Cleaning contractors and facility managers need to wash large hard floors in shops, stations and hospitals every day, often at night and with few staff. They want an autonomous commercial floor scrubber. It should repeat a taught route, scrub and dry in one pass, and leave a floor that people can walk on at once.

The machine works among shelves, doorways and passers-by. It must notice people, obstacles and downward steps, and it needs a stop control that takes power from everything that moves. With the power off, one person must be able to push it away. Staff fill it from a hose or a can, drain it at a floor drain, and clean everything that touches dirty water without tools. Detergent, grit and standing water are normal. The chargers on site supply 24 V machines.

| Subject | Target or limit |
|---|---|
| Volume | 300 a year |
| Length, width, height | at most 850, 750, 1,250 mm |
| Turning round | within an 850 mm aisle |
| Mass with clean water | at most 270 kg |
| Scrubbed width | at least 500 mm |
| Area rate, without overlap | at least 1,500 m²/h |
| Load on the scrubbing tools | at least 120 N |
| Clean water, dirty water | 40 litres each |
| Work on one charge | 4 hours |
| Floor joints | up to 5 mm |
| Ramps, crossed without scrubbing | up to 5% |
| Stop from working speed | within 0.7 m, without falling over |

---

**What the floor asks of the drive**

I allow 200 kg dry, so 240 kg with water. A 570 mm scrubbing path at 3 km/h gives 1,710 m²/h. A 200 mm wheel then turns at 80 rpm.

Assumed friction is 0.02 for rolling, 0.4 for the brushes and 0.6 for the blades.

- Scrubbing: 47 N rolling + 59 N brushes + 42 N blades + 144 N to accelerate at 0.6 m/s² = 292 N.
- 5% ramp, tools raised: 118 + 47 + 144 = 309 N, or 15.5 N m a wheel.

Each gearmotor gives 20 N m rated and 40 peak. At 80 rpm, 20 N m is 168 W, so a 200 W motor with a 30:1 gearbox suits.

**A round body that turns about its own middle**

| Choice | Taken | Rejected, and why |
|---|---|---|
| Wheels | two drive wheels on the body's diameter, castor behind | fixed axle at the tail: with 100 mm of wheel behind the axle, the nose of a 735 mm body sweeps a radius of 635 mm, too much for the aisle |
| Brushes | three 192 mm discs | two 288 mm discs: kept clear of the drives, they reach 342 mm ahead, about 20 mm outside the front cover |
| Deck lift | four parallel links, 150 mm long | one 150 mm arm: 15 mm of float tilts the discs by 5.7° |
| Water | two stacked tanks | one tank with a membrane: saves about 190 mm of height that the limit does not need, and is hard to rinse |

The battery stands low behind the axle. The solution tank wraps round it and the recovery tank sits on top. The electronics hang on the solution tank's front face, behind a hinged hood.

**Wheels that carry their own load**

With the centre of mass about 44 mm behind the axle (an estimate), the castor takes 240 × 44/336 = 31 kg. Each drive wheel takes about 1,025 N. The tyre's middle lies 44.5 mm outside the outer bearing's middle, so the 20 mm C45 shaft bends at 1,025 × 44.5 / 785 = 58 MPa. Even tripled for the sharp shoulder at the bearing, that is below the 250 MPa or so that C45 bears in rotating bending.

The two 6204 bearings stand 24 mm apart. The outer one carries 1,025 × 68.5/24 = 2.9 kN, under half its static rating of 6.55 kN. The gearbox's hollow shaft therefore passes torque and carries no wheel load.

**A short wheelbase that can nod**

With the recovery tank full, the centre of mass is about 390 mm high. The castor lifts at 9.81 × 44/390 = 1.1 m/s². Two rollers, 105 mm ahead of the axle and 6 mm off the floor, then catch the machine. Nodded 3.3° onto them, it has a lever of about 127 mm left, so they hold it to 9.81 × 127/392 = 3.2 m/s². Full peak torque could give 800 N / 240 kg = 3.3 m/s², but at 3.2 the drive wheels carry no load and cannot brake harder. The rollers sit on the chassis, so the brush deck takes little of this.

**Brushes and blades that follow the floor**

Each disc presses with about 49 N. At a friction of 0.4 and a mean radius of 64 mm it needs 1.3 N m; its motor gives 3.5. The deck lies on its brushes by its own weight, which two springs trim. A 500 N actuator lifts about 18 kg (177 N). Its rod end can only pull, so the deck floats 15 mm up and down. The stroke is 40 + 15 = 55 mm.

The squeegee is 650 mm wide, 40 mm more than the brushes on each side. It swings 6° and rolls 2° each way on a knuckle. A spring gives 47 N at 118 mm from the yoke's pivot, hence 23 N at the blade, 242 mm out; the squeegee's weight brings this to about 70 N, an estimate. Two knobs sit in slots open to the rear, so a snagged squeegee pulls off. The suction hose ends in a rubber cuff, pushed over the 38 mm nozzle. A clamp would need a tool; without one, 10 kPa still presses the cuff on with 11 N, and a hand pulls it off.

**Water, suction and current**

Solution falls through a strainer and a solenoid valve to three nozzles. A 300 W vacuum motor can draw 10 kPa. On a tank plan of about 0.23 m² that is 2.3 kN, so a moulded tunnel ties the recovery tank's roof to its floor; how far roof and lid still sag has to be worked out. A ball float shuts the suction just above the full switch.

Brushes 9 A, vacuum 12 A, traction 5 A and the rest 4 A make 30 A. Four hours take 120 Ah of a 24 V, 150 Ah battery. The traction figure leaves out losses: 148 N × 0.83 m/s is already 123 W at the wheels, so part of the last fifth will be used.

The safety controller reads the stop button, lidar, drop sensors and front safety strip. It drops one contactor: every drive loses power and the spring brakes close. A hand lever under the rear skirt opens the brakes for pushing.

**Pieces for 300 machines a year**

| Pieces | Material | Process and what it asks |
|---|---|---|
| Floor plate, cheeks, ribs, webs, deck plate; panel, actuator and hinge posts | S235, 6 and 8 mm | laser; tabs and slots locate the welds |
| Guard ring, rear guards; castor and gate posts | S235 | rolled from flat bar; sawn from bar |
| Filler pipe | stainless 304 | bent once |
| Battery cradle, tank angles | S235, 6 and 4 mm | laser, one bend with inside radius equal to thickness |
| Tanks, lid, console | HDPE, 8 and 4 mm | rotomoulded; blind bosses keep screws out of the water |
| Hood, panels, base covers, deck housing | ABS, 3 and 4.5 mm | vacuum-formed; edges and openings routed |
| Cups, scoops, cheek caps, basket, funnel, camera tray, handle | ABS | injection-moulded, with draft |
| Hinge bracket, suction nozzle | ABS | printed |
| Shafts and bearing housings; pins | C45; stainless 303 | turned |
| Brush hubs; squeegee body | aluminium 6061-T6 | turned; milled |
| Blades | natural rubber | cut flat, then curved |
| Electronics box | aluminium 5052 | laser and bend |

Motors, actuators, wheels, castor, brushes, battery, valve, sensors and hinges are bought. So is the inlet elbow, although its shape is particular to this machine.

**Leads across moving joints**

The deck's leads and water hoses hang in slack loops. Hood cables cross behind the front hinge. The screen's cable climbs through the recovery tank's tunnel. Another tunnel, through the solution tank, takes the battery leads into the back of the electronics box.

**From the plate upward**

Weld the chassis, then fit the drives, yoke, deck, squeegee, castor and wheels. Add the solution tank, recovery tank, battery and electronics. The hood and covers follow, then the drain hose, console and lid. Brushes go on last.

In service the brushes pull off magnets and the squeegee comes off by its knobs. Basket and float lift out under the lid. With the basket out and the suction hose pulled off the squeegee, water let in at the spout flushes inlet pipe and hose down to the floor drain. With the lid up and two screws out, the hood swings down 60°. The battery slides out behind once the drain hose, the rear cover and the rear base are off and its two gate screws are out.

**Check against the brief**

The changes asked for below are not yet in the model that follows. It cannot be released without them.

| Target | Verdict |
|---|---|
| Volume, 300 a year | the processes suit it; the moulds have yet to be costed over 300 machines |
| Size | met: about 736 × 680 × 1,100 mm, of 850 × 750 × 1,250 |
| 850 mm aisle | met: the castor sweeps a circle of about 755 mm |
| Mass | 240 kg allowed for; to be weighed |
| Scrubbed width | met: 570 mm, of 500 asked |
| Area rate | met: 1,710 m²/h, of 1,500 asked |
| Tool load | about 147 N estimated; to be tested |
| Water | 40 litres to each full switch; to be tested by filling |
| 4 hours, 24 V | about 80% of the charge, before traction losses; to be tested |
| Chargers on site | voltage fits, the rest is open: the socket stays dead without two pilot contacts, and the battery needs a charge for lithium iron phosphate; the buyer must say whether the chargers give both, or new ones are needed |
| 5 mm joints | missed once the tyres have worn or compressed by 1 mm, which is all that new ones leave to spare under the rollers; to be tested |
| 5% ramps | torque met; the foot of the ramp missed once the tyres have worn or compressed by 1 mm, since the floor there rises about 5 mm under the rollers; going down, a stop at 0.6 m/s² adds to 0.49 from the slope, just under the 1.1 m/s² that lifts the castor; to be tested |
| Stop | 0.83²/(2 × 0.6) = 0.57 m, plus 0.08 m per 0.1 s of reaction, so all delays together may take 0.15 s and have to be added up; 0.6 m/s² does not lift the castor, and the rollers as drawn hold up to 3.2; after the stop button only the spring brakes slow it, and their torque must be specified; to be tested |
| Taught route, dry floor | to be tested |
| People, obstacles, steps | missed for a step ahead: the drop sensors look sideways, so the safety controller would not see it; it needs two more that watch the floor 0.7 m ahead of the rollers, and their place, their aim and their leads past the hood's hinge have to be worked out; for people and obstacles, sensors watch the front and the sides but not the rear, so the navigation computer is set never to reverse by itself; to be tested |
| Stop control | missed: one contactor alone cuts the supply of every drive, and a welded contact would defeat it; a second one must go in series, with both checked by the safety controller, whose 12 inputs are too few for this and two more drop sensors; the electronics box must be laid out anew for the second contactor and a larger controller: 80 mm are free between the contactor and the traction drive, and a second one, 58 mm high, needs 108 mm with 25 mm for the leads under each |
| Pushing by hand | up to 148 N with the tools down, plus gearbox drag; to be tested |
| Filling and draining | met: a funnel under the lid, 0.86 m up; behind, 0.6 m of drain hose and cuff hang from 0.63 m to just over the floor |
| Cleaning without tools | missed for the brush deck, which stays in the machine; met for tank, basket, float and squeegee, and for the suction hose and the inlet pipe, which are flushed from the spout down once the hose is pulled off the squeegee; whether the deck may be rinsed in place is a question for the buyer |
| Detergent, grit, standing water | not shown: the steel plate is painted and the axles are sealed, but the brush shafts are bare steel, which rusts, and squeegee body and brush hubs are bare aluminium, which alkaline cleaners attack; they need a coating or another material, and the drives a specified protection against water |

The trade-offs, of which I accept all but the first two:

- The rollers' 6 mm gap is the tightest limit. At the foot of a ramp of about 6% they would lift the drive wheels, and 1 mm of tyre wear uses up the margin at 5%. Lifted wheels cannot brake, so the rollers must sit higher, by an amount to be worked out from tyre wear and compression; the machine then nods further and leans more on the brush deck, which must float up further too: with the 6 mm gap the discs' front edge, 293 mm ahead of the axle, already sinks by 293 × 6/105 = 17 mm, against 15 mm of float.
- The discs overlap by only 3 mm. In a curve of 1 m radius a strip of about 2.5 mm stays unscrubbed. The discs must overlap more, at a spacing to be worked out, unless the buyer allows the strip.
- A wet setting empties the tank long before the battery.
- The front slot shows the lidar about 210° of its 270°.
- The sawn knuckle leaves 0.6 mm of end play in the squeegee's swing.
- The screw wells of the handle and the cheek caps keep a sharp corner at the floor.

design.py (build123d, millimetres) builds the pieces and their assembly, and ends with product, the parts list, where each made piece names the folder of its shop programs. Its other words: bodies: what moves as one, the first standing still; joins: how the copies of a body hold; joints: a tree, each at 0 in the pose drawn; stops: copies that meet at the end of a range; loops: pins that close a linkage; couples: gears, screws, belts and cables; rolls: how it runs on the floor; springs: their two ends; cables: drawn only; order: each copy with the way it comes from, and how far; show: about six seconds of the product at work; along: threaded on before the wire is fixed; yearly: how many are made in a year; spec: the ratings, loads, sizes and flows of such a product; drives: what moves each axis; tools: tool points with their payload; unit: two parts of one bought reducer or screw. Part 1 of 5:

FILE: design.py
"""Round autonomous scrubber-dryer, 735 x 680 x 1100 mm. It drives toward -y; +x is its left; the origin is on the floor under the axle."""

from functools import cache
from math import asin, atan, atan2, cos, degrees, hypot, radians, sin, sqrt, tan

from build123d import *


# ---------------------------------------------------------------- Body outline
NOSE = 1.047  # the front half of the body circle is drawn out by this factor
SHEET = 3  # wall of the formed covers
TANK_WALL, SHELL_WALL = 8, 4  # rotomoulded tanks; lid and console
TOP_Z, TOP_SLOPE = 908, 7.5  # the top of the recovery tank over the axle; it rises toward the rear
BELT_Z, HOOD_Z = 280, 289  # seams between the base and the side panels, and the hood
ARCH_Y, HOOD_Y = 109, -50  # upright seams: beside the wheel arches, and between hood and tank
SOFT = None  # a net line that is no crease: the skin flows past it


def top(y, above=0):
    return TOP_Z + above + y * tan(radians(TOP_SLOPE))


def polar(a, r, z, nose=NOSE):
    """The point a degrees round from the front, on the body outline of radius r."""
    ahead = r * cos(radians(a))
    return Vector(r * sin(radians(a)), -ahead * (nose if ahead > 0 else 1), z)


def circular(a, r, z):
    return polar(a, r, z, 1)


# ---------------------------------------------------------------- Sculpted skins
# A skin is lofted through rows of points, bottom to top; "across" and "along" give the blend on each column and row.
# Hood columns: middle, floor edge, window rim, cheek front, cheek corner, cheek root, flank, flank, rear end.
HOOD = dict(mirror=True, across=[SOFT, 7, 8, 7, 6, 4, SOFT, SOFT, 0], along=[0, 6, 5, 4, 5, 22, SOFT, 12, 6, 14, 0], rows=[
    [(0, -344, 270), (86, -335, 270), (104, -327, 270), (170, -295, 270), (194, -277, 270), (204, -269, 270), (273, -205, 270), (316, -110, 270), (326, -20, 270)],
    [(0, -343, 315), (86, -334, 315), (104, -326, 315), (170, -294, 315), (194, -276, 315), (204, -268, 315), (273, -204, 315), (316, -110, 315), (326, -20, 315)],
    [(0, -308, 328), (86, -308, 328), (105, -329, 328), (170, -294, 328), (194, -276, 328), (204, -268, 328), (273, -204, 328), (316, -110, 328), (326, -20, 328)],
    [(0, -308, 428), (86, -308, 428), (104, -329, 432), (170, -294, 444), (194, -276, 448), (204, -268, 448), (273, -204, 448), (315, -110, 448), (324, -20, 448)],
    [(0, -308, 448), (86, -308, 448), (104, -329, 451), (169, -326, 467), (199, -308, 471), (204, -268, 471), (273, -204, 471), (315, -110, 471), (324, -20, 471)],
    [(0, -308, 535), (86, -308, 535), (103, -327, 537), (167, -309, 538), (197, -288, 539), (205, -268, 540), (273, -203, 540), (314, -110, 540), (322, -20, 540)],
    [(0, -290, 622), (94, -290, 622), (116, -307, 622), (166, -278, 622), (196, -252, 622), (210, -240, 622), (270, -186, 622), (305, -102, 622), (314, -20, 622)],
    [(0, -246, 709), (110, -246, 709), (137, -266, 709), (170, -241, 708), (199, -219, 708), (219, -204, 707), (264, -168, 707), (296, -93, 715), (304, -20, 730)],
    [(0, -313, 827), (88, -313, 827), (107, -336, 824), (155, -285, 824), (186, -252, 824), (208, -229, 824), (256, -173, 826), (287, -95, 835), (297, -20, 845)],
    [(0, -353, 838), (86, -349, 838), (106, -338, 840), (154, -289, 843), (184, -257, 845), (206, -232, 846), (254, -174, 849), (286, -95, 856), (295, -20, 865)],
    [(0, -323, 876), (80, -319, 876), (99, -311, 877), (135, -270, 883), (162, -237, 888), (181, -212, 892), (224, -161, 900), (251, -88, 911), (259, -20, 919)]])
HOOD_EDGE = [(210, HOOD_Z + 1), (210, 538), (228, 612), (244, 676), (253, 709), (273, 724), (286, 738), (296, 753), (310, 775)]  # x, z along the side panel
HOOD_RIM = [(290, 906), (256, 898, 3), (256, 877), (217, 867), (162, 862), (136, 872), (100, 868), (0, 865)]  # x, z, with the finger scoop under the lid
BOND = 1  # foam tape between hood and front panel
FRONT_PANEL = dict(mirror=True, across=HOOD["across"][:3] + [0], along=HOOD["along"], rows=[row[:4] for row in HOOD["rows"]])
FRONT_PANEL_EDGE = [(98, 320), (97, 537), (110, 622), (130, 709), (100, 832)]  # x, z
# Side panel columns: front edge, its narrow chamfer, bevel crease, field rim, field floor, and the same four toward the rear; points are angle, radius, height.
SIDE_PANEL = dict(shape=polar, across=[0, 3, 4, 4, 4, 4, 4, 4, 0], along=[0, 3, 4, 4, 16, 4, 4, 5, 0], rows=[
    [(37.3, 331.5, 268), (41.2, 338, 268), (55, 340, 268), (71, 339, 268), (77, 339, 268), (116, 338, 268), (121, 338, 268), (135, 337, 268), (149, 326, 268)],
    [(38, 324, 305), (41.8, 330, 305), (55, 332, 305), (71, 330, 305), (77, 330, 305), (116, 329, 305), (121, 329, 305), (135, 329, 305), (149, 317, 305)],
    [(38, 324, 329), (41.8, 330, 329), (55, 332, 329), (71, 330, 329), (77, 330, 329), (116, 329, 333), (121, 329, 333), (135, 329, 333), (149, 316, 333)],
    [(38, 324, 353), (41.8, 330, 353), (55, 332, 353), (71, 330, 353), (77, 320, 353), (116, 319, 357), (121, 329, 357), (135, 329, 357), (149, 316, 357)],
    [(38.4, 323.5, 545), (43, 329.5, 540), (55, 332, 524), (71, 330, 528), (77, 320, 538), (116, 319, 560), (121, 329, 560), (135, 329, 560), (149, 313, 560)],
    [(50.8, 306, 668), (54.8, 314.5, 664), (68, 330, 644), (84, 329, 636), (89, 319, 640), (116, 319, 678), (121, 329, 684), (135, 329, 700), (149, 308, 720)],
    [(53, 304, 688), (57, 312.5, 684), (70, 330, 663), (86, 329, 655), (90, 329, 660), (116, 329, 698), (121, 329, 704), (135, 329, 720), (149, 307, 740)],
    [(55, 302.5, 704), (59, 311, 700), (72, 329, 684), (86, 329, 712), (91, 329, 722), (116, 328, 772), (121, 328, 780), (135, 327, 796), (149, 305, 818)],
    [(57, 297.5, 724), (61, 298.5, 731), (70, 301, 746), (86, 302, 773), (91, 302, 783), (116, 302, 824), (121, 302, 831), (135, 302, 848), (149, 300, 862)]])
PANEL_TURN, PANEL_FOOT = 3.3, 196  # both upright edges of a side panel lie in one plane, turned so far and this far out
SIDE_PANEL_EDGE = [(-246, BELT_Z + 1), (-268, HOOD_Z + 1), (-282, HOOD_Z + 1), (-282, 508), (-234, 612), (-202, 676), (-181, 708), (-116, 736), (-27, 767), (119, 814), (280, 856), (280, BELT_Z + 1)]  # in that plane
# Rear cover: a raised column under the console, with a sunken field like the side panels'.
REAR_COVER = dict(shape=circular, mirror=180, across=[SOFT, 4, 4, 5, 0], along=[0, 3, 4, 4, 4, 4, 0], rows=[
    [(180, r - f, z), (198, r - f, z), (202, r, z), (207, r, z), (217, r - 14 - e, z)]
    for r, f, e, z in [(337, 0, 0, 268), (329, 0, 0, 305), (329, 0, 0, 380), (329, 6, 0, 396), (328, 6, 4, 600), (328, 0, 4, 616), (326, 0, 8, 955)]])
REAR_COVER_HALF, REAR_COVER_TOP = 179, 944
# Base covers: the same profile all round, from the skirt over the sunken band to the rim. Columns are angle, depth of the band, height of its lower crease.
BASE_R, BAND_Z, RIM_Z = 339, (222, 258), (262, 272)
SKIRT_Z, SLOT_Z, REAR_SKIRT_Z = 102, (135, 165), 162


def base_rows(columns):
    levels = lambda sunk, foot: [(BASE_R, SKIRT_Z - 10), (BASE_R, foot), (BASE_R - sunk, max(foot + 10, BAND_Z[0] * (foot > 181))), (BASE_R - sunk, BAND_Z[1]),
                                 (BASE_R, RIM_Z[0]), (BASE_R - 1, RIM_Z[1]), (BASE_R - 13, HOOD_Z + 7)]
    return [list(row) for row in zip(*([(a, r, z) for r, z in levels(sunk, foot)] for a, sunk, foot in columns))]


BASE_BLENDS = [0, 3, 3, 2, 3.2, 3, 0]
SKIRT_STEP, SKIRT_CREASE = 2.5, [(SKIRT_Z - 10, 61), (150, 52)]  # behind a slanting crease the skirt stands out so far; height and angle of the crease
SKIRT_ROWS = [[(a, BASE_R + out, z) for a, out in [(0, 0), (20, 0), (38, 0), (at - 3, 0), (at, 0), (at + 1, SKIRT_STEP), (at + 4, SKIRT_STEP), (68.6, 0.6), (70.2, 0), (79, 0)]] for z, at in SKIRT_CREASE]
FRONT_BASE = dict(shape=polar, mirror=True, across=[SOFT, SOFT, SOFT, 8, 2.5, 2.5, 8, 3, 3.6, 0], along=[0, 6] + BASE_BLENDS[1:],
                  rows=SKIRT_ROWS + base_rows([(0, 7, 182), (20, 7, 183), (38, 7, 190), (50, 7, 201), (53, 7, 197), (54, 7, 191), (58, 7, 170), (68.6, 7, 175), (70.2, 0, 175), (79, 0, 175)])[1:])
ARCH_COVER = dict(shape=circular, mirror=90, across=[SOFT, 3, 3.2, 0], along=BASE_BLENDS, rows=[
    [(90, BASE_R - sunk, z), (102.5, BASE_R - sunk, z), (104, BASE_R - edge, z), (112, BASE_R - edge, z)]
    for sunk, edge, z in [(2, 0, 120), (2, 0, 216), (7, 0, 228), (7, 0, BAND_Z[1]), (0, 0, RIM_Z[0]), (1, 1, RIM_Z[1]), (13, 13, HOOD_Z + 7)]])
REAR_BASE = dict(shape=circular, mirror=180, across=[SOFT, SOFT, SOFT, 3, 3.2, 0], along=BASE_BLENDS,
                 rows=base_rows([(180, 7, 190), (202, 7, 190), (224, 7, 190), (247, 6, 190), (248.6, 0, 190), (254, 0, 190)]))
# Recovery tank: rings from the bottom up, each from the front middle round to the rear middle. Ahead of the seam it steps in under the hood.
TANK_Z, TANK_FRONT, TANK_CROWN = 656, -210, 2  # the front stands out so far at the parting of the mould


def tank_parting(y):
    return 790 + y / 4


def tank_ring(side, rear, z, step=12, inset=0, facet=0, crown=0):
    s, r, front = side - inset, rear - inset, TANK_FRONT + inset - crown
    plan = [(0, front), (80 - inset / 4, front), (s - step - 42, -140 + 0.7 * inset), (s - step - 6, HOOD_Y - 38), (s - step, HOOD_Y - 11), (s - 1, HOOD_Y + 13)]
    plan += [tuple(circular(a, 1.015 * k, 0))[:2] for a, k in [(100, s), (120, (2 * s + r) / 3), (140, r - facet), (160, r), (180, r)]]
    return [(x, y, z(y)) for x, y in plan]


RECOVERY_TANK = dict(mirror=True, closed=True, across=[SOFT, 30, 24, SOFT, 9, 10, SOFT, SOFT, SOFT, SOFT, SOFT], along=[0, 18, 20, 14, 12, 0], rows=[
    tank_ring(293, 294, lambda y: TANK_Z, inset=39), tank_ring(293, 294, lambda y: TANK_Z), tank_ring(298, 298, tank_parting, 14, crown=TANK_CROWN),
    tank_ring(291, 297, lambda y: top(y, -40), 25, facet=10), tank_ring(266, 294, top, 25, facet=12), tank_ring(266, 294, top, 25, 28, 12)])
# Lid: rings from the underside over the rim, the step and the plateau to the spine. Points are x, y and the height over the underside.
LID_GAP, SPINE_H, SPINE_RISE = 4, 132, 0.13


def lid_ring(*points):
    return [(x, y, top(y, LID_GAP + h)) for x, y, h in points]


def spine_ring(*plan):
    return lid_ring(*((x, y, SPINE_H + SPINE_RISE * y) for x, y in plan))


LID = dict(mirror=True, closed=True, across=[SOFT, 26, SOFT, SOFT, SOFT, SOFT, SOFT, 14, SOFT], along=[0, 8, 8, 4, 5, 7, 8, 0], rows=[
    lid_ring((0, -308, 0), (92, -302, 0), (150, -236, 0), (215, -150, 0), (252, -45, 0), (247, 60, 0), (212, 155, 0), (184, 205, 0), (0, 205, 0)),
    lid_ring((0, -327, 0), (102, -321, 0), (166, -248, 0), (236, -160, 0), (273, -48, 0), (268, 66, 0), (232, 163, 0), (205, 228, 0), (0, 230, 0)),
    lid_ring((0, -326, 18), (101, -320, 18), (165, -247, 18), (234, -159, 18), (271, -47, 18), (266, 65, 18), (231, 163, 18), (200, 238, 22), (0, 241, 22)),
    lid_ring((0, -217, 86), (71, -207, 85), (142, -176, 80), (205, -122, 70), (247, -38, 63), (243, 60, 60), (213, 145, 58), (192, 234, 54), (0, 238, 54)),
    lid_ring((0, -205, 100), (67, -196, 99), (134, -166, 94), (195, -116, 84), (237, -36, 77), (232, 58, 74), (201, 140, 71), (183, 221, 66), (0, 225, 66)),
    lid_ring((0, -186, 105), (60, -178, 104), (120, -152, 100), (170, -108, 92), (179, -30, 88), (177, 58, 86), (169, 135, 82), (152, 196, 74), (0, 202, 74)),
    spine_ring((0, -150), (50, -146), (96, -130), (120, -92), (119, -25), (120, 45), (118, 95), (104, 130), (0, 136)),
    spine_ring((0, -128), (40, -126), (80, -110), (100, -80), (100, -24), (100, 40), (98, 88), (88, 112), (0, 120))])
# Console: rings from its foot on the tank to the sloping rails.
HEIGHT, RAIL_SLOPE = 1100, 25


def rail(y):
    return HEIGHT - (y - 92) * tan(radians(RAIL_SLOPE))


def console_ring(z, *plan):
    return [(x, y, z(y)) for x, y in plan]


CONSOLE = dict(mirror=True, closed=True, across=[SOFT, 24, SOFT, 18, SOFT], along=[0, 8, 14, 7, 0], rows=[
    console_ring(top, (0, 70), (98, 76), (126, 185), (132, 292), (0, 336)), console_ring(top, (0, 48), (115, 55), (146, 179), (152, 308), (0, 357)),
    [(0, 50, 1030), (113, 57, 1030), (145, 179, 1000), (151, 306, 974), (0, 355, 970)],
    console_ring(rail, (0, 80), (111, 86), (128, 182), (138, 294), (0, 338)), console_ring(rail, (0, 97), (95, 102), (112, 185), (122, 281), (0, 320))])
# Deck housing: rings from the skirt to its flat top, lobed round the three brushes.
DECK_Z, DECK_SKIRT_Z, DECK_WALL = 67, 20, 4.5
DECK_PLAN = [(0, -294, 0), (68, -288, 10), (128, -268, 8), (212, -266, 15), (274, -222, 52), (302, -150, 90), (276, -66, 134), (190, -38, 180), (128, -62, 220), (98, -92, 205), (0, -92, 180)]  # x, y, the way it faces
DECK = dict(mirror=True, closed=True, across=[SOFT] * len(DECK_PLAN), along=[0, 7, 0], rows=[
    [(x - inset * sin(radians(a)), y + inset * cos(radians(a)), z) for x, y, a in DECK_PLAN] for inset, z in [(-1, DECK_SKIRT_Z - 7), (7, DECK_Z), (22, DECK_Z)]])


# ---------------------------------------------------------------- Chassis
FLOOR_Z, FLOOR_T, FLOOR_R, FLOOR_NOSE = 214, 8, 322, 14  # the front half circle lies FLOOR_NOSE ahead of the rear one
FLOOR_TOP = FLOOR_Z + FLOOR_T
PLATE, LUG_T = 8, 6
CHEEK_X, WEB_X = 222, 68  # inner faces of the plates that carry the drives and the lift links
RIB_H, RIB_Y, WEB_END = 40, (-40, 22, 180), 296  # two cross ribs join the drive cheeks, one lies under the battery; the link webs run on to either side of the castor
TAB_W, TAB_L, TAB_PLAY = 30, 3.8, 0.1  # each plate stands by tabs in slots of the plate that it is welded to; a narrow one has a tab of half its width
CHEEK_TABS, WEB_TABS, RIB_TABS = (-50, 70), (-90, 140, 250), (180, -180)  # y, y and x of their middles
LUG_W, LUG_RISE, LUG_SHORT, LUG_LONG, POST_W = 20, 22, 15, 28, 30
GUARD_Z, GUARD_H, GUARD_T, GUARD_ARC, HANGER_A, HANGER_W = 109, 20, 8, 112, 53, 30
EDGE_T, EDGE_ARC = 3, 100  # the pressure-sensitive strip on the guard ring: the band of the front base gives, and presses it
RIM_BAR, RIM_BAR_ARC, RIM_BAR_A = (10, 50), 60, (143, -143)  # the rear guard, either side of the castor
CABLE_HOLES = [(122, -195), (-122, -195), (-56, -205), (110, 88)]  # the last takes the warm air of the vacuum motor out
CABLE_HOLE_D = 44
CLEAR = {3: 3.4, 4: 4.5, 5: 5.5, 6: 6.6, 8: 9}  # clearance holes
PITCH = {3: 0.5, 4: 0.7, 5: 0.8, 6: 1, 8: 1.25, 10: 1.5, 12: 1.75, 22: 1, 24: 2, 36: 2}
# ---------------------------------------------------------------- Traction
WHEEL_D, WHEEL_W, WHEEL_X = 200, 45, 325  # the last is the outer face of the tyre
AXLE_Z = WHEEL_D / 2
RIM_D, RIBS = 136, 5
SHAFT_D, SHAFT_IN, COLLAR_D, COLLAR_W = 20, 186, 26, 10
KEY_W, KEY_L, KEY_DEPTH, KEY_X = 6, 28, 3.5, (204, 302)  # DIN 6885 A
BEARING_D, BEARING_W, PILOT, WAVE_H = 47, 14, 3, 2  # 6204, and the room for its wave washer
BEARING_X = (CHEEK_X + PILOT + WAVE_H, CHEEK_X + PILOT + WAVE_H + BEARING_W + COLLAR_W)
SLEEVE_D, SLEEVE_L, SEAL_D, SEAL_W = 25, 15, 40, 7  # shaft seal DIN 3760
HUB_X = (BEARING_X[1] + BEARING_W + SLEEVE_L, WHEEL_X + 2)
HOUSING_D, HOUSING_L, FLANGE_D, FLANGE_T, SPIGOT_D, DRIVE_PCD = 62, 53, 98, 12, 58, 78
CAP_D, CAP_T = 34, 7
GEAR_D, GEAR_L, MOTOR_D, MOTOR_L, BRAKE_D, BRAKE_L, ENCODER_D, ENCODER_L, DRIVE_RATIO = 96, 70, 90, 88, 76, 32, 44, 16, 30
CASTOR_Y, CASTOR_D, CASTOR_TRAIL, CASTOR_H, CASTOR_POST_D = 299, 80, 37, 108, 45
ROLLER_Y, ROLLER_D, ROLLER_L, ROLLER_GAP = -105, 40, 16, 6  # the rollers that catch it when it brakes hard or goes downhill run so far over the floor
ROLLER_Z, ROLLER_ROOM = ROLLER_D / 2 + ROLLER_GAP, (62, 106, -131)  # the deck is notched from x to x, as far as y
RELEASE, RELEASE_Z, RELEASE_SWING = (115, 245), 176, 40  # the lever under the rear skirt that opens both brakes
# ---------------------------------------------------------------- Brush deck
BRUSH_D, BRUSH_X, BRUSH_Y, MIDDLE_BRUSH_Y = 192, 189, -150, -197  # three discs sweep 570
BRUSHES = [(BRUSH_X, BRUSH_Y, 0), (-BRUSH_X, BRUSH_Y, 0), (0, MIDDLE_BRUSH_Y, 180)]  # x, y, the turn of the gear housing
BRISTLE_H, DISC_D, DISC_Z = 26, 170, 38
HUB_AF, HUB_H, HUB_BOSS, BRUSH_SHAFT_D, MAGNET_D, MAGNET_T = 40, 16, (24, 27), 14, 32, 7
HUB_KEY = (5, 14, 3, 55)  # DIN 6885 A: width, length, depth in the shaft, height of its middle
TUFTS = [(56, 80, BRUSH_D / 2 - 4), (36, 58, 66), (20, 36, 40)]  # count, radius at the root and at the tip
DECK_T = 6
DECK_PLATE_Z = DECK_Z - DECK_WALL - DECK_T
GEAR_HOUSING_H, GEAR_HOUSING_W, BRUSH_MOTOR_D, BRUSH_MOTOR_H, BRUSH_MOTOR_OFF, BRUSH_PCD = 32, 116, 82, 55, 52, 90
BOW_T, BOW_ARM = 15, (82, 116)
BOW_SCREWS = [(s * x, y) for s in (1, -1) for x, y in [(92, -252), (106, -218)]]
NOZZLES = [(119, -135), (-119, -135), (-70, -175)]
SPRING_X, SPRING_Y, SPRING_D, SPRING_WIRE, ANCHOR_H, ANCHOR_COLLAR = 100, -238, 11, 1, 9, 2
SPRING_COILS, SPRING_FREE = 80, 100  # they trim the weight on the brushes to 15 kg
SPRING_Z = (DECK_PLATE_Z + DECK_T + ANCHOR_COLLAR, FLOOR_Z - ANCHOR_COLLAR)
LINK_L, LINK_W, LINK_Y, LINK_Z, DECK_LIFT = 150, 22, -68, (120, 175), 40  # the links swing evenly about level
LINK_SWING = degrees(asin(DECK_LIFT / 2 / LINK_L))
DECK_FLOAT, SQUEEGEE_FLOAT = 15, 7  # at work each rod runs out so much further, to the middle of the free travel of its end: deck and squeegee follow the floor
DECK_PIVOT_Y = LINK_Y - LINK_L * cos(radians(LINK_SWING))
BUSH_D, BUSH_FLANGE, PIN_D, SHOULDER = 12, 1, 10, 10  # flanged polymer bushes on ISO 7379 shoulder screws
LINK_X = WEB_X + PLATE + 0.1 + BUSH_FLANGE
EYE_Z, ACTUATOR_L, ACTUATOR_W, ACTUATOR_TUBE, ROD_COLLAR = 145, 235, 43, 146, 220  # the last two are measured from the upper eye
DECK_EYE_Y, SQUEEGEE_EYE = -242, (35, 75)
ACTUATORS = [(0, DECK_EYE_Y, 0), (*SQUEEGEE_EYE, 180)]
ACTUATOR_WAYS = [(18, 84), (0, 48)]  # middle and length of their openings in the floor plate
LIFT_PIN_D, LIFT_PIN_HOLE, CLIP_T, CLIP_GROOVE = 12, 12.3, 1, 8  # DIN 6799 8
PIN_GRIPS = {"Actuator pin": ACTUATOR_W + 1 + 2 * LUG_T, "Deck lift pin": 2 * (WEB_X + PLATE), "Squeegee lift pin": 2 * (LINK_X + PLATE)}
# ---------------------------------------------------------------- Squeegee
SQUEEGEE_W, BLADE_T, BLADE_H, BLADE_R, BLADE_Y = 650, 6, 63, 1050, 199  # R and y of the rear blade's inner face
FRONT_BLADE_T, FRONT_BLADE_R, FRONT_BLADE_Y = 3, 4800, 155
BODY_HALF, BODY_Z, STRAP_T, STRAP_H, BLADE_SCREW_Z = 295, (32, 62), 2, 20, 47
BLADE_SCREWS, FRONT_BLADE_SCREWS = [-265, -159, -53, 53, 159, 265], [-240, -80, 80, 240]  # along the blades
SUCTION_Y, SUCTION_D, SUCTION_BORE, SUCTION_TILT, NOZZLE_L, KNOB_X, KNOB_Y = 177, 38, 32, 35, 48, 64, 173
YOKE_Y, YOKE_Z, SWING_Y, SQUEEGEE_LIFT, SQUEEGEE_SWING, SQUEEGEE_ROLL = -43, 38, 55, 8, 6, 2  # the wheels just ahead of the blade ends limit the swing
YOKE_BASE_Y, YOKE_TAB, WING_Y = (43, 88), (76, 16), 104  # y and width of the base's tabs; the front edge of the swing bar
KNUCKLE, KNUCKLE_PIN, SWING_L, ROLL_L = (30, 50), 12, 40, 30  # its section, and the shoulders that it turns on
SWING_PLAY = 0.4  # the sawn knuckle is so much shorter than its room on the swing screw
KNUCKLE_BORE, KNUCKLE_END = KNUCKLE_PIN + 2, KNUCKLE[1] - KNUCKLE[0] / 2
ROLL_Z = BODY_Z[1] + PLATE + POST_W / 2
GUIDE, GUIDE_D, BLADE_FLEX = (115, 120), 32, 4  # the guide wheels land when the blades have bent so far
PRESS_D, PRESS_WIRE, PRESS_COILS, PRESS_FREE = 28, 2, 7, 115  # with the weight, this spring puts 70 N on the blades
YOKE_TOP = BODY_Z[1] - BUSH_FLANGE - 0.1
NOTCH_PITCH, NOTCH_SIZE = 60, (6, 10)  # water passes the front blade here
# ---------------------------------------------------------------- Tanks, battery and plumbing
SOLUTION_R, SOLUTION_FRONT, BAY_HALF, BAY_Y, LEG_END, TANK_EDGE = 307, -110, 156, 4, 238, 15
DUCT_W, DUCT_H, DUCT_DROP = 48, 132, 10  # the tunnel through the solution tank that leads the cables from the bay into the back of the box
OVERFLOW, SUMP, STUB_D, STUB_Z, OVERFLOW_Z, BRIM_Z = (214, 150), (-214, 150), 32, 196, 636, 624  # the overflow also vents the tank; the full switch sits at the last height
TUNNEL, TUNNEL_D = (0, 104), (48, 40)  # it ties the roof of the recovery tank to its floor against the vacuum
MOUTH, GASKET_W, GASKET_T = [(70, -168), (165, -108), (165, -18)], 12, 6
PIPE_D, PIPE_WALL, GROMMET_D, GROMMET_LIP, GROMMET_H = 40, 2, 50, 3, 2
STEM_D, STEM_HOLE = 16, 22  # of the outlet and the level switches, and of their grommets
INLET, VACUUM, HOSE_HOLE, HOSE_HOLE_D = (-75, 80), (72, 80), (-30, 87), 56
PIPE_Z, SPOUT_Z, SPOUT_Y = (TANK_Z - 26, TANK_Z + 193), TANK_Z + 211, -28
BASKET, BASKET_TOP, BASKET_EYE_D = (100, 84, 110), SPOUT_Z + 24, 44
FILLER, FILLER_Z, FILLER_R, FILLER_CLIP_Z = (150, -212), (615, 816), 80, 790
FUNNEL, FUNNEL_H, FUNNEL_TURN = (-84, -31, 34, 22), 48, 26  # its mouth about the pipe, turned to lie along the tank
FUNNEL_STEM, FUNNEL_PLAY = 20, 0.03  # it is bedded in the pipe with sealant
BUFFER_R, BUFFER_H, BUFFER_A = 82, 12, (90, 210, 330)
FULL_Z = TANK_Z + 193  # the level switch stops the work here, at 40 litres; the float shuts just above
OUTLET_X, OUTLET_Z, VALVE_Y = -200, FLOOR_TOP + 28, -146
BATTERY, BATTERY_Y = (300, 160, 348), 205  # it slides out to the rear with its gate
TRAY_T, TRAY_L, TRAY_H = 6, 270, 244
CRADLE_Y, CRADLE_PINS, JIG_D = BATTERY_Y - BATTERY[1] / 2 - 0.25 - TRAY_T, [(s * 100, 80) for s in (1, -1)], 10  # pins through these holes place the cradle for welding
GATE_Y, GATE_SCREWS = BATTERY_Y + BATTERY[1] / 2, [(x, z) for x in (100, -100) for z in (50, 210)]  # over the floor plate
GATE_POST, GATE_POST_X, GATE_POST_H, GATE_THREAD = 20, 36, 115, 19
ANGLE_T, ANGLE_LEG, ANGLE_W, ANGLE_HOLE, ANGLE_BORE = 4, 42, 30, 28, 7
INSERT_D, INSERT_L, LONG_INSERT_L = 10, 22, 36  # the long ones reach out to covers that stand off the tank
BOX, BOX_Z, BOX_T, BOX_R = (480, 280, 60), 445, 2, 2  # width, height, depth; the height of its middle
BOX_SCREWS = [(x, y) for x in (224, -224) for y in (126, -126)]
BOX_HOLES, BOX_HOLE_D, BOX_HOLE_Z = [-195, -135, -80, -25, 30, 85, 135, 180], 34, 28  # in the bottom; the top and the sides are closed
DUCT_HOLES = [(0, 42 * k - DUCT_DROP) for k in (-1, 0, 1)]  # in the back
BOX_COVER_LIP, BOX_SEAL = 16, 3  # the cover laps over the top and the bottom, and squeezes its seal to this height
BOARD, BOARD_AT, BOARD_HOLES, STANDOFF_H = (190, 110, 1.6), (-130, -60), (182, 102), 8
BOARD_REST = (28, 36)  # four posts back the board between its plugs and its fuses
UNITS = {"Computer": (-133, 77, 150, 110, 36), "Traction drive": (140, -58, 130, 100, 36), "Converter": (17, 105, 90, 54, 28), "Safety relay": (107, 42, 90, 44, 36),
         "Contactor": (190, 101, 44, 58, 36), "Fuse holder": (114, 117, 44, 30, 34)}  # x, y, width, height, depth on the box's back wall; 25 or more is free before each terminal
PLUGS = {"right brush": (-70, -44), "middle brush": (-42, -44), "left brush": (-14, -44), "valve": (13, -44), "deck lift": (37, -44), "solution level": (57, -44), "solution full": (73, -44),
         "lights": (-72, 44), "bus": (-48, 44), "recovery level": (-30, 44), "squeegee lift": (8, 44), "vacuum": (38, 44), "supply": (70, 44)}  # on the function board
# ---------------------------------------------------------------- Fittings on the covers
CUP_D, CUP_H, CUP_FLOOR, CUP_HOLE = 20, 16, 4, 8  # the wide hole takes up the shrinkage of the tanks and the pull of the welds
SCOOP_X, SCOOP_Y, SCOOP_Z, SCOOP_H, SCOOP_WALL = 295, -124, (FLOOR_TOP + LUG_RISE, FLOOR_Z - LUG_SHORT), 22, 2
LUG_Z = FLOOR_TOP + LUG_RISE
POST_Z = 329
ARCH_R = 113
SLOT_END = (277, 259)
SONAR_D, SONAR_PITCH, SONAR_Z, SONAR_SINK, BAND_R = 19, 33, 241, 4, 332
SONAR_A = [0, 46, -46]
HINGE_Y, HINGE_Z, HINGE_L, HINGE_D, HINGE_LEAF, HOOD_OPEN = -352, 288, 97, 16, 6, 60
HINGE_POST_Y, HINGE_SCREWS = -313, (25, 256)
TETHER_X, TETHER_Z, TETHER_PLATE = 22, (490, 700), (70, 40)  # the eyes of the cord that stays the open hood: on the hood and on the tank
RECESS_Y, TAPE, TAPE_Z = -308, (146, 164), 424  # the flat floor behind the front panel
NECK, BROW = (-246, 709), (-313, 827)  # y, z of the face that carries the cameras
WINDOW, WINDOW_UP = (158, 98), 76
CAMERA, CAMERA_X, CAMERA_TOE = (20, 86, 22), 64, 20
TRAY = (184, 116, 24)
CHEEK_CAP = [(110, -330, 448), (169, -326, 463), (199, -308, 467), (111, -331, 394), (127, -333, 384), (169, -335, 411), (201, -319, 434)]
CAP_SCREW, CHEEK_SENSOR, CAP_WALL = (138, -324, 406), (184, -307, 422), 2
LIGHT, LIGHT_H = [(-84, 835), (-135, 831), (-200, 826), (-284, 823)], 12  # y, z along the strip
LID_PIVOT, LID_OPEN, LID_PIN_D, CONSOLE_HALF = (204, 976), 100, (26, 22), 143
NOTCH, NOTCH_Z, NOTCH_LEAN = [(106, 44.5), (132, 78), (151, 165), (165, 182), (165, 330)], 1060, 0.3
LAND_Z, LAND_SLOPE = 1049, 17  # the land that blunts the edge of the notch
LABEL, LABEL_SINK = [(84, 6), (96, -6), (114, -150)], (17, 6)  # x, y of the hollow in the spine; its depth and the angle at which it runs out
SCREEN_TILT, SCREEN_Y, SCREEN_Z, GLASS, SCREEN_BODY = 35, 150, 1051, (180, 122, 2), (164, 104, 20)
BEZEL, BEZEL_SCREW, WELL_HALF, WELL_Z = (190, 152, 3), (76, -76), 97, 972
RAIL_FACET, RAIL_SINK = [(WELL_HALF, 108), (120, 272), (WELL_HALF, 316)], 13  # corners and depth of the hollow along each rail
HINGE_BOSS, BOSS_SLOPE = 28, 35  # radius and flanks of the bosses that carry the lid
DISPLAY = (154, 88, 0.4)  # the field inside the screen's black frame
HANDLE_W, HANDLE_SCREW = 192, (67, 254)
CONSOLE_SCREWS = [(x, y) for x in (66, -66) for y in (138, 186)]
CONSOLE_HOLE, BEZEL_SLOT = 8.5, 9.6  # the wide holes and the slots lie under washers, and take up the shrinkage of tank and console
HOSE_D, HOSE_PITCH = 32, 6
HOSE_PATH = [(-129, 321, 636), (-60, 342, 655), (20, 346, 688), (100, 331, 726), (168, 298, 770), (213, 270, 802), (237, 246, 830)]
DRAIN_CAP_END = (284, 122, 938)
DRAIN_A, DRAIN_R, DRAIN_Z, DRAIN_D, DRAIN_HOLE = 206, (245, 316, 343), TANK_Z - 30, 30, 47  # radii of the port in the tank's floor, the spout's end and the hose's elbow
PANEL_A, PANEL_Z, PANEL_THREAD = (177, 170), 640, 22  # key switch and charging socket in the rear cover, M22 x 1
HORN, EXHAUST_D, MUFFLER_D, MUFFLER_Y = (36, -36), 46, 54, (160, 276, 302)  # the vacuum motor's outlet, from the middle of its inlet
AIR_HOLE_A, AIR_HOLE_Z, AIR_HOLE_D = range(168, 193, 4), range(500, 576, 25), 10  # the motor draws its cooling air in here, past the battery
LIDAR_Y, LIDAR_Z, LIDAR_D = -304, 131, 80
LIDAR_SCREWS = [(25, 18), (-25, 18), (0, -21)]


# ---------------------------------------------------------------- Places
def place(origin, z_dir, x_dir=None):
    z_dir = Vector(z_dir).normalized()
    return Location(Plane(origin, x_dir or (Vector(0, 0, 1).cross(z_dir) if abs(z_dir.Z) < 0.999 else (1, 0, 0)), z_dir))


def seat(a, r, z, tilt=0, facing=None):
    """A place on the outline whose z looks outward."""
    f, t = radians(a if facing is None else facing), radians(tilt)
    return place(polar(a, r, z), (sin(f) * cos(t), -cos(f) * cos(t), sin(t)))


def both(a, r, z, tilt=0, facing=None):
    return [seat(s * a, r, z, tilt, facing and s * facing) for s in (1, -1)]


def sunk(places, depth):
    return [p * Pos(0, 0, -depth) for p in places]


def ring(d, count, start=45):
    return [(d / 2 * cos(radians(start + 360 * k / count)), d / 2 * sin(radians(start + 360 * k / count))) for k in range(count)]


def on_top(x, y, above=0):
    return Pos(x, y, top(y, above)) * Rot(TOP_SLOPE, 0, 0)


def upright(x):
    """For a plate drawn in y and z, with its lower face at x."""
    return place((x, 0, 0), (1, 0, 0))


SIDES = [place((0, 0, AXLE_Z), (s, 0, 0)) for s in (1, -1)]  # z along each axle, outward
BRUSH_PLACES = [Pos(x, y) * Rot(0, 0, turn) for x, y, turn in BRUSHES]
ACTUATOR_PLACES = [Pos(x, y, EYE_Z + ACTUATOR_L) * Rot(0, 0, turn) for x, y, turn in ACTUATORS]
PANEL_FRONT_SEATS, PANEL_TOP_SEATS = both(47, 330, POST_Z, 0, 43), both(86, 315.8, 741, 24, 77)
PANEL_LOW_SEATS, PANEL_HIGH_SEATS = both(128, 328.6, POST_Z), both(128, 327.9, 745)
GATE_POSTS = [Pos(s * GATE_POST_X, GATE_Y + TRAY_T + GATE_POST / 2, FLOOR_TOP) for s in (1, -1)]
GATE_POST_TAP = place((0, GATE_POST / 2, POST_Z - FLOOR_TOP), (0, 1, 0))
REAR_LOW_SEATS, REAR_HIGH_SEATS = sunk([p * GATE_POST_TAP for p in GATE_POSTS], -CUP_H), both(158, 326, 880)
FRONT_SEATS = both(14, 337.2, FLOOR_Z - LUG_LONG, 0, 13)
ARCH_SEATS = [Rot(0, 0, turn) * seat(100, BAND_R - 0.5, LUG_Z) for turn in (0, -20, 180, 160)]
REAR_BASE_SEATS = both(120, 330.4, LUG_Z, 0, 121) + both(147, 332, LUG_Z)
HOOD_SEATS = both(76, 280, 882, 33, 75)
SCOOP_SEATS = [place((s * SCOOP_X, SCOOP_Y, z), (0, -1, 0), (s, 0, 0)) for s in (1, -1) for z in SCOOP_Z]
CAP_SEATS = [place((s * CAP_SCREW[0], *CAP_SCREW[1:]), (0, -1, 0)) for s in (1, -1)]
SONAR_FLOORS = [seat(a, BAND_R - SONAR_SINK, SONAR_Z, 0, a * 0.97) for a in SONAR_A]
SONARS = SONAR_FLOORS + both(90, BAND_R, LUG_Z)
SONAR_SEATS = [p * Pos(s * SONAR_PITCH / 2, 0) for p in SONARS for s in (1, -1)]
UNDER = Rot(180, 0, 0)
STOP_SEAT, DRAIN_SEAT, DRAIN_LINE = seat(138, 289.5, 905, 10, 136), Pos(circular(DRAIN_A, DRAIN_R[0], TANK_Z)) * UNDER, seat(DRAIN_A, 0, DRAIN_Z)
VACUUM_PLACE = Pos(*VACUUM, TANK_Z - BUFFER_H)
HORN_LINE = place((VACUUM[0] + HORN[0], 0, TANK_Z - BUFFER_H + HORN[1]), (0, 1, 0))
PANEL_SEATS = [seat(a, 327.8, PANEL_Z) for a in PANEL_A]
REAR_HOLES = [(REAR_LOW_SEATS + REAR_HIGH_SEATS, CUP_D), ([DRAIN_LINE * Pos(0, 0, 328)], DRAIN_HOLE), (PANEL_SEATS, PANEL_THREAD + 0.5), ([seat(a, 322, z) for z in AIR_HOLE_Z for a in AIR_HOLE_A], AIR_HOLE_D),
              ([HORN_LINE * Pos(0, 0, 308)], EXHAUST_D)]
CUFF_WAY = (Vector(DRAIN_CAP_END) - Vector(HOSE_PATH[-1])).normalized()
CUFF_OUT = (lambda out: (out - CUFF_WAY * out.dot(CUFF_WAY)).normalized())(circular(128, 1, 0))
CLIP_REACH, CLIP_DROP = 32, 25
CLIPS = [place(Vector(HOSE_PATH[-1]) + CUFF_WAY * 86, CUFF_OUT, CUFF_OUT.cross(CUFF_WAY)), place((*FILLER, FILLER_CLIP_Z), (0.35, -0.94, 0))]
CLIP_FEET = [p * Pos(CLIP_REACH, 0, -CLIP_DROP) for p in CLIPS]
LOW_ANGLES = [Pos(x, SOLUTION_FRONT, FLOOR_TOP) for x in (245, -245)] + [Pos(s * BAY_HALF, 42, FLOOR_TOP) * Rot(0, 0, -90 * s) for s in (1, -1)]
HIGH_ANGLES = [Pos(x, SOLUTION_FRONT, TANK_Z) * Rot(0, 180, 0) for x in (92, -92)]
ANGLE_FOOT, ANGLE_BACK = Pos(0, -ANGLE_HOLE, 0), place((0, 0, ANGLE_HOLE), (0, -1, 0))
BOX_PLACE = place((0, SOLUTION_FRONT, BOX_Z), (0, -1, 0))
BUFFERS = [(VACUUM[0] + BUFFER_R * cos(radians(a)), VACUUM[1] + BUFFER_R * sin(radians(a))) for a in BUFFER_A]
FACE_PLACE = place((0, NECK[0], NECK[1]), (0, NECK[1] - BROW[1], BROW[0] - NECK[0])) * Pos(0, WINDOW_UP)  # on the hood, in the middle of the camera window
TRAY_PLACE = FACE_PLACE * Pos(0, 0, -SHEET)
CAMERA_SEATS = [Pos(s * CAMERA_X, 0, 3) * Rot(0, -s * CAMERA_TOE, 0) for s in (1, -1)]  # their front faces, in the tray
CHEEK_SENSOR_SEATS = [place((s * CHEEK_SENSOR[0], *CHEEK_SENSOR[1:]), (s * 0.58, 0, -0.81), (0, 1, 0)) for s in (1, -1)]
SCREEN_PLACE = Pos(0, SCREEN_Y, SCREEN_Z) * Rot(0, 0, 180) * Rot(SCREEN_TILT, 0, 0)
BEZEL_SEATS = [SCREEN_PLACE * Pos(s * BEZEL_SCREW[0], BEZEL_SCREW[1]) for s in (1, -1)]
HANDLE_SEATS = [Pos(s * HANDLE_SCREW[0], HANDLE_SCREW[1], WELL_Z) for s in (1, -1)]
LID_PINS = [place((s * CONSOLE_HALF, *LID_PIVOT), (s, 0, 0), (0, 1, 0)) for s in (1, -1)]
CONSOLE_SEATS = [on_top(*p) for p in CONSOLE_SCREWS]
CONSOLE_CABLE, GRIP_CABLE = on_top(*TUNNEL), Pos(0, HANDLE_SCREW[1] + 68, WELL_Z)
FUNNEL_PLACE = Pos(*FILLER, FILLER_Z[1]) * Rot(0, 0, FUNNEL_TURN)
STUB_SEATS = [Pos(*p, FLOOR_TOP) * UNDER for p in (OVERFLOW, SUMP)]
FILLER_SEAT, OUTLET_SEAT = place((FILLER[0], SOLUTION_FRONT, FILLER_Z[0]), (0, -1, 0)), place((OUTLET_X, SOLUTION_FRONT, OUTLET_Z), (0, -1, 0))
LEVEL_SEATS = [place(p, (0, -1, 0)) for p in ((56, SOLUTION_FRONT, FLOOR_TOP + 39), (-150, SOLUTION_FRONT, BRIM_Z), (0, TANK_FRONT, FULL_Z))]
PIPE_SEATS = [Pos(*p, TANK_Z) * UNDER for p in (INLET, VACUUM)]
VALVE_LINE = place((OUTLET_X, VALVE_Y, OUTLET_Z), (1, 0, 0))  # z along tap, strainer, valve and manifold
VALVE_ENDS, PORT_D, BARBS, VALVE_FOOT = (22, 78, 126, 178), 15, (136, 150, 164), (-98, -122)  # 15 mm push-fit ends
BARB_D, BARB_BORE = 6.4, 4  # for 6 x 9 hose
EYES = [place((TETHER_X, RECESS_Y + SHEET + 0.05 + PLATE, TETHER_Z[0]), (0, 1, 0)), place((TETHER_X, TANK_FRONT - TANK_CROWN, TETHER_Z[1]), (0, -1, 0))]
SOLUTION_INSERTS = sunk(PANEL_LOW_SEATS, CUP_H) + [p * ANGLE_BACK for p in LOW_ANGLES + HIGH_ANGLES] + [BOX_PLACE * Pos(p) for p in BOX_SCREWS]
LONG_INSERTS = sunk(PANEL_HIGH_SEATS + REAR_HIGH_SEATS, CUP_H)
RECOVERY_INSERTS = (sunk(PANEL_TOP_SEATS + HOOD_SEATS, CUP_H) + [p * ANGLE_FOOT for p in HIGH_ANGLES] + [Pos(*p, TANK_Z) * UNDER for p in BUFFERS]
                    + CONSOLE_SEATS + [STOP_SEAT] + CLIP_FEET + EYES[1:])
CONSOLE_INSERTS = BEZEL_SEATS
HOOD_INSERTS = sunk(CAP_SEATS, CAP_WALL)


def along_blade(r, y, s, z=BLADE_SCREW_Z):
    """s along the blade of radius r whose middle is at y; z looks rearward."""
    return Pos(0, y - r, z) * Rot(0, 0, -degrees(s / r)) * place((0, r, 0), (0, 1, 0))


BLADE_SEATS = [along_blade(BLADE_R, BLADE_Y, s) for s in BLADE_SCREWS]
FRONT_BLADE_SEATS = [along_blade(FRONT_BLADE_R, FRONT_BLADE_Y, s) * UNDER for s in FRONT_BLADE_SCREWS]
NOZZLE_SCREWS = [(x, SUCTION_Y) for x in (29, -29)]


NOZZLE_PLACE = Pos(0, SUCTION_Y, BODY_Z[1])
KNOBS = [(x, KNOB_Y) for x in (KNOB_X, -KNOB_X)]
FRAME_PIVOTS = [place((s * (WEB_X + PLATE), LINK_Y, z), (s, 0, 0)) for s in (1, -1) for z in LINK_Z]
DECK_PIVOTS = [Pos(0, DECK_PIVOT_Y - LINK_Y, -DECK_LIFT / 2) * p for p in FRAME_PIVOTS]
YOKE_PIVOTS = [place((s * (WEB_X + PLATE), YOKE_Y, YOKE_Z), (s, 0, 0)) for s in (1, -1)]
SWING_PIVOT = Pos(0, SWING_Y, YOKE_TOP)
ROLL_PIVOT = place((0, SWING_Y + KNUCKLE_END, ROLL_Z), (0, 1, 0))
BUSH_END = BUSH_FLANGE + 0.1
KNUCKLE_BUSHES = [p * q for p, length in ((SWING_PIVOT, SWING_L - SWING_PLAY), (ROLL_PIVOT, ROLL_L)) for q in (Pos(0, 0, BUSH_END), Pos(0, 0, length - BUSH_END) * UNDER)]
ROLL_LUGS = [ROLL_PIVOT * Pos(0, 0, z) for z in (BUSH_END, ROLL_L - BUSH_END - PLATE)]
GUIDES = [Pos(s * GUIDE[0], GUIDE[1], GUIDE_D / 2 + BLADE_FLEX) for s in (1, -1)]
ROLLERS = [place((s * (WEB_X + PLATE), ROLLER_Y, ROLLER_Z), (s, 0, 0)) for s in (1, -1)]
RELEASE_PLACE = Pos(*RELEASE, RELEASE_Z)
RELEASE_SCREWS = [(RELEASE[0] + s * 19, RELEASE[1]) for s in (1, -1)]
PIVOTS = FRAME_PIVOTS + DECK_PIVOTS + YOKE_PIVOTS
PIN_PLACES = {name: [place(middle, (1, 0, 0)) for middle in middles] for name, middles in [
    ("Actuator pin", [tuple(p.position) for p in ACTUATOR_PLACES]), ("Deck lift pin", [(0, DECK_EYE_Y, EYE_Z)]), ("Squeegee lift pin", [(0, SQUEEGEE_EYE[1], EYE_Z)])]}
HINGE_PLACE, HINGE_BRACKET_SCREWS = Pos(0, HINGE_Y, HINGE_Z), [(x, 32) for x in (41, -41)]
HINGE_ARM_Z = (-12, 4)  # undersides of the lower and the upper leaf
STANDOFFS = ([(BOARD_AT[0] + s * BOARD_HOLES[0] / 2, BOARD_AT[1] + t * BOARD_HOLES[1] / 2) for s in (1, -1) for t in (1, -1)]
             + [(x + s * (w / 2 - 5), y + s * (h / 2 - 5)) for x, y, w, h, depth in UNITS.values() for s in (1, -1)])

BOARD_RESTS = [(BOARD_AT[0] + s * BOARD_REST[0], BOARD_AT[1] + t * BOARD_REST[1]) for s in (1, -1) for t in (1, -1)]
BOX_PORTS = [place((x, -BOX[1] / 2, BOX_HOLE_Z), (0, -1, 0)) for x in BOX_HOLES] + [Pos(p) * UNDER for p in DUCT_HOLES]
CAMERA_SCREWS = [p * Pos(0, s * 22.5, -CAMERA[2]) * UNDER for p in CAMERA_SEATS for s in (1, -1)]


def axle(x):
    return [side * Pos(0, 0, x) for side in SIDES]


def on_brushes(z):
    return [p * Pos(0, 0, z) for p in BRUSH_PLACES]


def level(p):
    return place(p.position, Vector(*tuple(Plane(p).z_dir)[:2]))


STANDING_LUGS = [level(p) for p in sunk(ARCH_SEATS + REAR_BASE_SEATS, CUP_H) + [p for p in SCOOP_SEATS if p.position.Z > FLOOR_Z]]
HANGING_LUGS = [level(p) * Rot(0, 0, 180) for p in SCOOP_SEATS if p.position.Z < FLOOR_Z] + sunk(FRONT_SEATS, CUP_H)
POSTS = sunk(PANEL_FRONT_SEATS, CUP_H)
ACTUATOR_POSTS = [upright(p.position.X + x) * Pos(p.position.Y, p.position.Z) for p in ACTUATOR_PLACES for x in (ACTUATOR_W / 2 + 0.5, -ACTUATOR_W / 2 - 0.5 - LUG_T)]
CHEEKS, WEBS = ([upright(x) for x in (inner, -inner - PLATE)] for inner in (CHEEK_X, WEB_X))
CROSS_RIBS, HINGE_POST_PLACE = [place((0, y + PLATE, FLOOR_Z), (0, -1, 0)) for y in RIB_Y], place((0, HINGE_POST_Y + LUG_T, HINGE_SCREWS[1]), (0, -1, 0))
GUARD_PLACE = Pos(0, -FLOOR_NOSE, GUARD_Z)
HANGERS = [GUARD_PLACE * Rot(0, 0, a) * place((0, -sqrt(FLOOR_R ** 2 - HANGER_W ** 2 / 4) + PLATE, 0), (0, -1, 0)) for a in (HANGER_A, -HANGER_A)]
# ---------------------------------------------------------------- Lofting
def blended(points, blends, closed=False):
    """Ends and middles of the arcs and straights along a polygon whose corners are blended."""
    n = len(points)

    def leg(i, j):
        length = (points[j] - points[i]).length
        if blends[i] is not SOFT:
            return min(blends[i], 0.45 * length) / length
        return 0.5 if blends[j] is SOFT else 1 - leg(j, i)

    out = [] if closed else [points[0]]
    for i in range(n) if closed else range(1, n):
        before, here, after = (i - 1) % n, points[i], (i + 1) % n
        start = here + (points[before] - here) * leg(i, before)
        out = out or [points[before] + (here - points[before]) * leg(before, i)]
        if blends[before] is not SOFT and blends[i] is not SOFT:
            out += [(out[-1] + start) / 2, start]
        if closed or after:
            end = here + (points[after] - here) * leg(i, after)
            out += [(start + 2 * here + end) / 4, end]
    return out


def tangents(line, closed=False):
    out = [Vector()] * len(line)
    for k in range(0, len(line) - 1, 2):
        a, m, b = line[k:k + 3]
        for step, way in enumerate((4 * m - 3 * a - b, b - a, 3 * b + a - 4 * m)):
            out[k + step] = out[k + step] + way.normalized()
    if closed:
        out[0] = out[-1] = out[0] + out[-1]
    return out


def skin(net, depth=0):
    """The net's surface, or the one that lies depth under it, as a grid of points."""
    rows, across, closed = net["rows"], net["across"], net.get("closed", False)
    if net.get("mirror"):
        middle, end = 0 if net["mirror"] is True else net["mirror"], -2 if closed else -1
        rows = [[(2 * middle - p[0], *p[1:]) for p in row[end:0:-1]] + row for row in rows]
        across = across[end:0:-1] + across
    shape = net.get("shape", Vector)
    rows = [blended([Vector(p[0] * radians(BASE_R if "shape" in net else degrees(1)), *p[1:]) for p in row], across, closed) for row in rows]
    columns = [[shape(p.X / radians(BASE_R if "shape" in net else degrees(1)), p.Y, p.Z) for p in blended(column, net["along"])] for column in zip(*rows)]
    grid = [list(row) for row in zip(*columns)]
    ups = list(zip(*(tangents(column) for column in columns)))
    return [[p - u.cross(v).normalized() * depth for p, u, v in zip(row, tangents(row, closed), up)] for row, up in zip(grid, ups)]


def poles(a, m, b):
    return [a, 2 * m - (a + b) / 2, b]


def patches(grid):
    return [Face.make_bezier_surface([poles(*column) for column in zip(*(poles(*row[j:j + 3]) for row in grid[i:i + 3]))])
            for i in range(0, len(grid) - 1, 2) for j in range(0, len(grid[0]) - 1, 2)]


def border(grid):
    return grid[0] + [row[-1] for row in grid[1:]] + grid[-1][-2::-1] + [row[0] for row in grid[-2::-1]]


def band(one, other):
    return patches([one, [(p + q) / 2 for p, q in zip(one, other)], other])


def cap(ring):
    return Face(Wire([Edge.make_bezier(*poles(*ring[k:k + 3])) for k in range(0, len(ring) - 1, 2)]))


def sewn(faces):
    return Solid(Shell(faces))


def sheet(net, outside=0, wall=SHEET):
    """A formed skin before it is trimmed."""
    outer, inner = skin(net, outside), skin(net, outside + wall)
    return sewn(patches(outer) + patches(inner) + band(border(outer), border(inner)))


def mound(net, base, depth=0, flare=1.04):
    """The solid under a skin, down to the plane base."""
    grid = skin(net, depth)
    edge = border(grid)
    feet = [base.to_local_coords(p) for p in edge]
    middle = [(min(v) + max(v)) / 2 for v in zip(*(tuple(p) for p in feet))]
    foot = [base.from_local_coords((middle[0] + (p.X - middle[0]) * flare, middle[1] + (p.Y - middle[1]) * flare, 0)) for p in feet]
    return sewn(patches(grid) + band(edge, foot) + [cap(foot)])


def vessel(net, depth=0):
    """The closed body inside a net of rings; its first and last rings are flat."""
    grid = skin(net, depth)
    return sewn(patches(grid) + [cap(grid[0]), cap(grid[-1])])


# ---------------------------------------------------------------- Shared features
ON = (Align.CENTER, Align.CENTER, Align.MIN)
SUBTRACT, INTERSECT, PRIVATE = Mode.SUBTRACT, Mode.INTERSECT, Mode.PRIVATE


def mirrored(half):
    return list(half) + [(-x, y) for x, y in half[::-1] if x]


def outline(points, radius=0):
    """A face inside the points; a third number in a point is that corner's own radius."""
    corners, edges = [Vector(*p[:2]) for p in points], []
    for k, (p, here) in enumerate(zip(points, corners)):
        back, on = (corners[k - 1] - here).normalized(), (corners[(k + 1) % len(points)] - here).normalized()
        r, half = p[2] if len(p) > 2 else radius, radians(back.get_angle(on)) / 2
        edges.append((here + back * r / tan(half), here + (back + on).normalized() * r * (1 / sin(half) - 1), here + on * r / tan(half)) if r and half < 1.56 else (here,))
    lines = [Edge.make_line(a[-1], b[0]) for a, b in zip(edges, edges[1:] + edges[:1])]
    made = Face(Wire(lines + [Edge.make_three_point_arc(*e) for e in edges if len(e) > 1]))
    return made if made.normal_at().Z > 0 else -made


def turned(profile):
    """The body that a half section (r, z) sweeps about Z."""
    return Solid.revolve(Plane.XZ * outline(profile), 360, Axis.Z)


def prism(face, plane, start, end):
    return Solid.extrude(plane.offset(start) * face, plane.z_dir * (end - start))


def drill(places, d, depth, ahead=0):
    """Holes from ahead above each place down its z, cut from the part that is being built."""
    add([p * Solid.make_cylinder(d / 2, depth + ahead, Plane.XY.offset(-depth)) for p in places], mode=SUBTRACT)


def plate(face, thickness, holes=()):
    """A flat piece on z = 0; a hole is x, y and its diameter."""
    with BuildPart() as piece:
        with BuildSketch():
            add(face)
            for x, y, d in holes:
                with Locations((x, y)):
                    Circle(d / 2, mode=SUBTRACT)
        extrude(amount=thickness)
    return piece.part


def lathe_piece(profile):
    with BuildPart() as piece:
        with BuildSketch(Plane.XZ):
            add(outline(profile))
        revolve(axis=Axis.Z)
    return piece.part


def tube(d, bore, z0, z1):
    return [(bore / 2, z0), (d / 2, z0), (d / 2, z1), (bore / 2, z1)]


# ---------------------------------------------------------------- Formed covers, ABS
FRONT, SIDE = Plane.XZ, Plane.YZ  # seen from the front (x, z) and from the left (y, z)
ROUTER_R = 9  # inside radius of a routed edge; slots and notches go down to 5.5


def hood_outline():
    notch = [(0, HINGE_Z + 15), (HINGE_L / 2 + 3, HINGE_Z + 15, 5.5), (HINGE_L / 2 + 3, HOOD_Z + 1, 0)]
    half = [(*p, r)[:3] for points, r in ((notch, 0), (HOOD_EDGE[:1], 0), (HOOD_EDGE[1:-1], 40), (HOOD_EDGE[-1:], 0), (HOOD_RIM, 10)) for p in points]
    return outline(half[1:-1] + [half[-1]] + [(-x, z, r) for x, z, r in half[-2:0:-1]])


def window_outline():
    """The camera window, seen from the front."""
    return Pos(0, FACE_PLACE.position.Z) * RectangleRounded(WINDOW[0], round(WINDOW[1] * Plane(FACE_PLACE).y_dir.Z), 12, mode=PRIVATE).face()


def light_holes():
    return [place((s * 280, LIGHT[1][0] + 30, LIGHT[1][1] + 2), (s, -0.3, 0)) for s in (1, -1)]


def sensor_holes():
    return [place((s * (CHEEK_SENSOR[0] - 7), -288, CHEEK_SENSOR[2] + 6), (0, -1, 0)) for s in (1, -1)]


@cache
def hood_skin():
    return sheet(HOOD)


def make_hood():
    edge, window = hood_outline(), window_outline()
    with BuildPart() as hood:
        add(hood_skin())
        add(prism(edge, FRONT, -HOOD_Y, 400), mode=INTERSECT)
        add(prism(window, FRONT, 200, 400), mode=SUBTRACT)
        drill(HOOD_SEATS, CUP_D, 8, 4)
        drill(HOOD_INSERTS, INSERT_D, 18)
        drill(light_holes() + sensor_holes(), 6, 10, 8)
    return hood.part


def front_panel_outline():
    return outline([(x, z, r) for (x, z), r in zip(mirrored(FRONT_PANEL_EDGE), (14, 200, 0, 20, 16, 16, 20, 0, 200, 14))])


def make_front_panel():
    edge, window = front_panel_outline(), window_outline()
    with BuildPart() as panel:
        add(sheet(FRONT_PANEL, -BOND - SHEET))
        add(prism(edge, FRONT, 200, 400), mode=INTERSECT)
        add(prism(window, FRONT, 200, 400), mode=SUBTRACT)
    return panel.part


def side_panel_outline():
    return outline([(*p, r) for p, r in zip(SIDE_PANEL_EDGE, (0, 9, 0, 0, 200, 100, 30, 200, 200, 200, 0, 0))])


PANEL_HOME = Rot(0, 0, -PANEL_TURN)
PANEL_PAIRS = [PANEL_FRONT_SEATS, PANEL_TOP_SEATS, PANEL_LOW_SEATS, PANEL_HIGH_SEATS]
SIDE_PANEL_SEATS = [PANEL_HOME * pair[0] for pair in PANEL_PAIRS]


@cache
def make_left_panel():
    edge = side_panel_outline()
    with BuildPart() as panel:
        add(PANEL_HOME * sheet(SIDE_PANEL))
        add(prism(edge, SIDE, PANEL_FOOT, 400), mode=INTERSECT)
        drill(SIDE_PANEL_SEATS, CUP_D, 8, 4)
    return panel.part
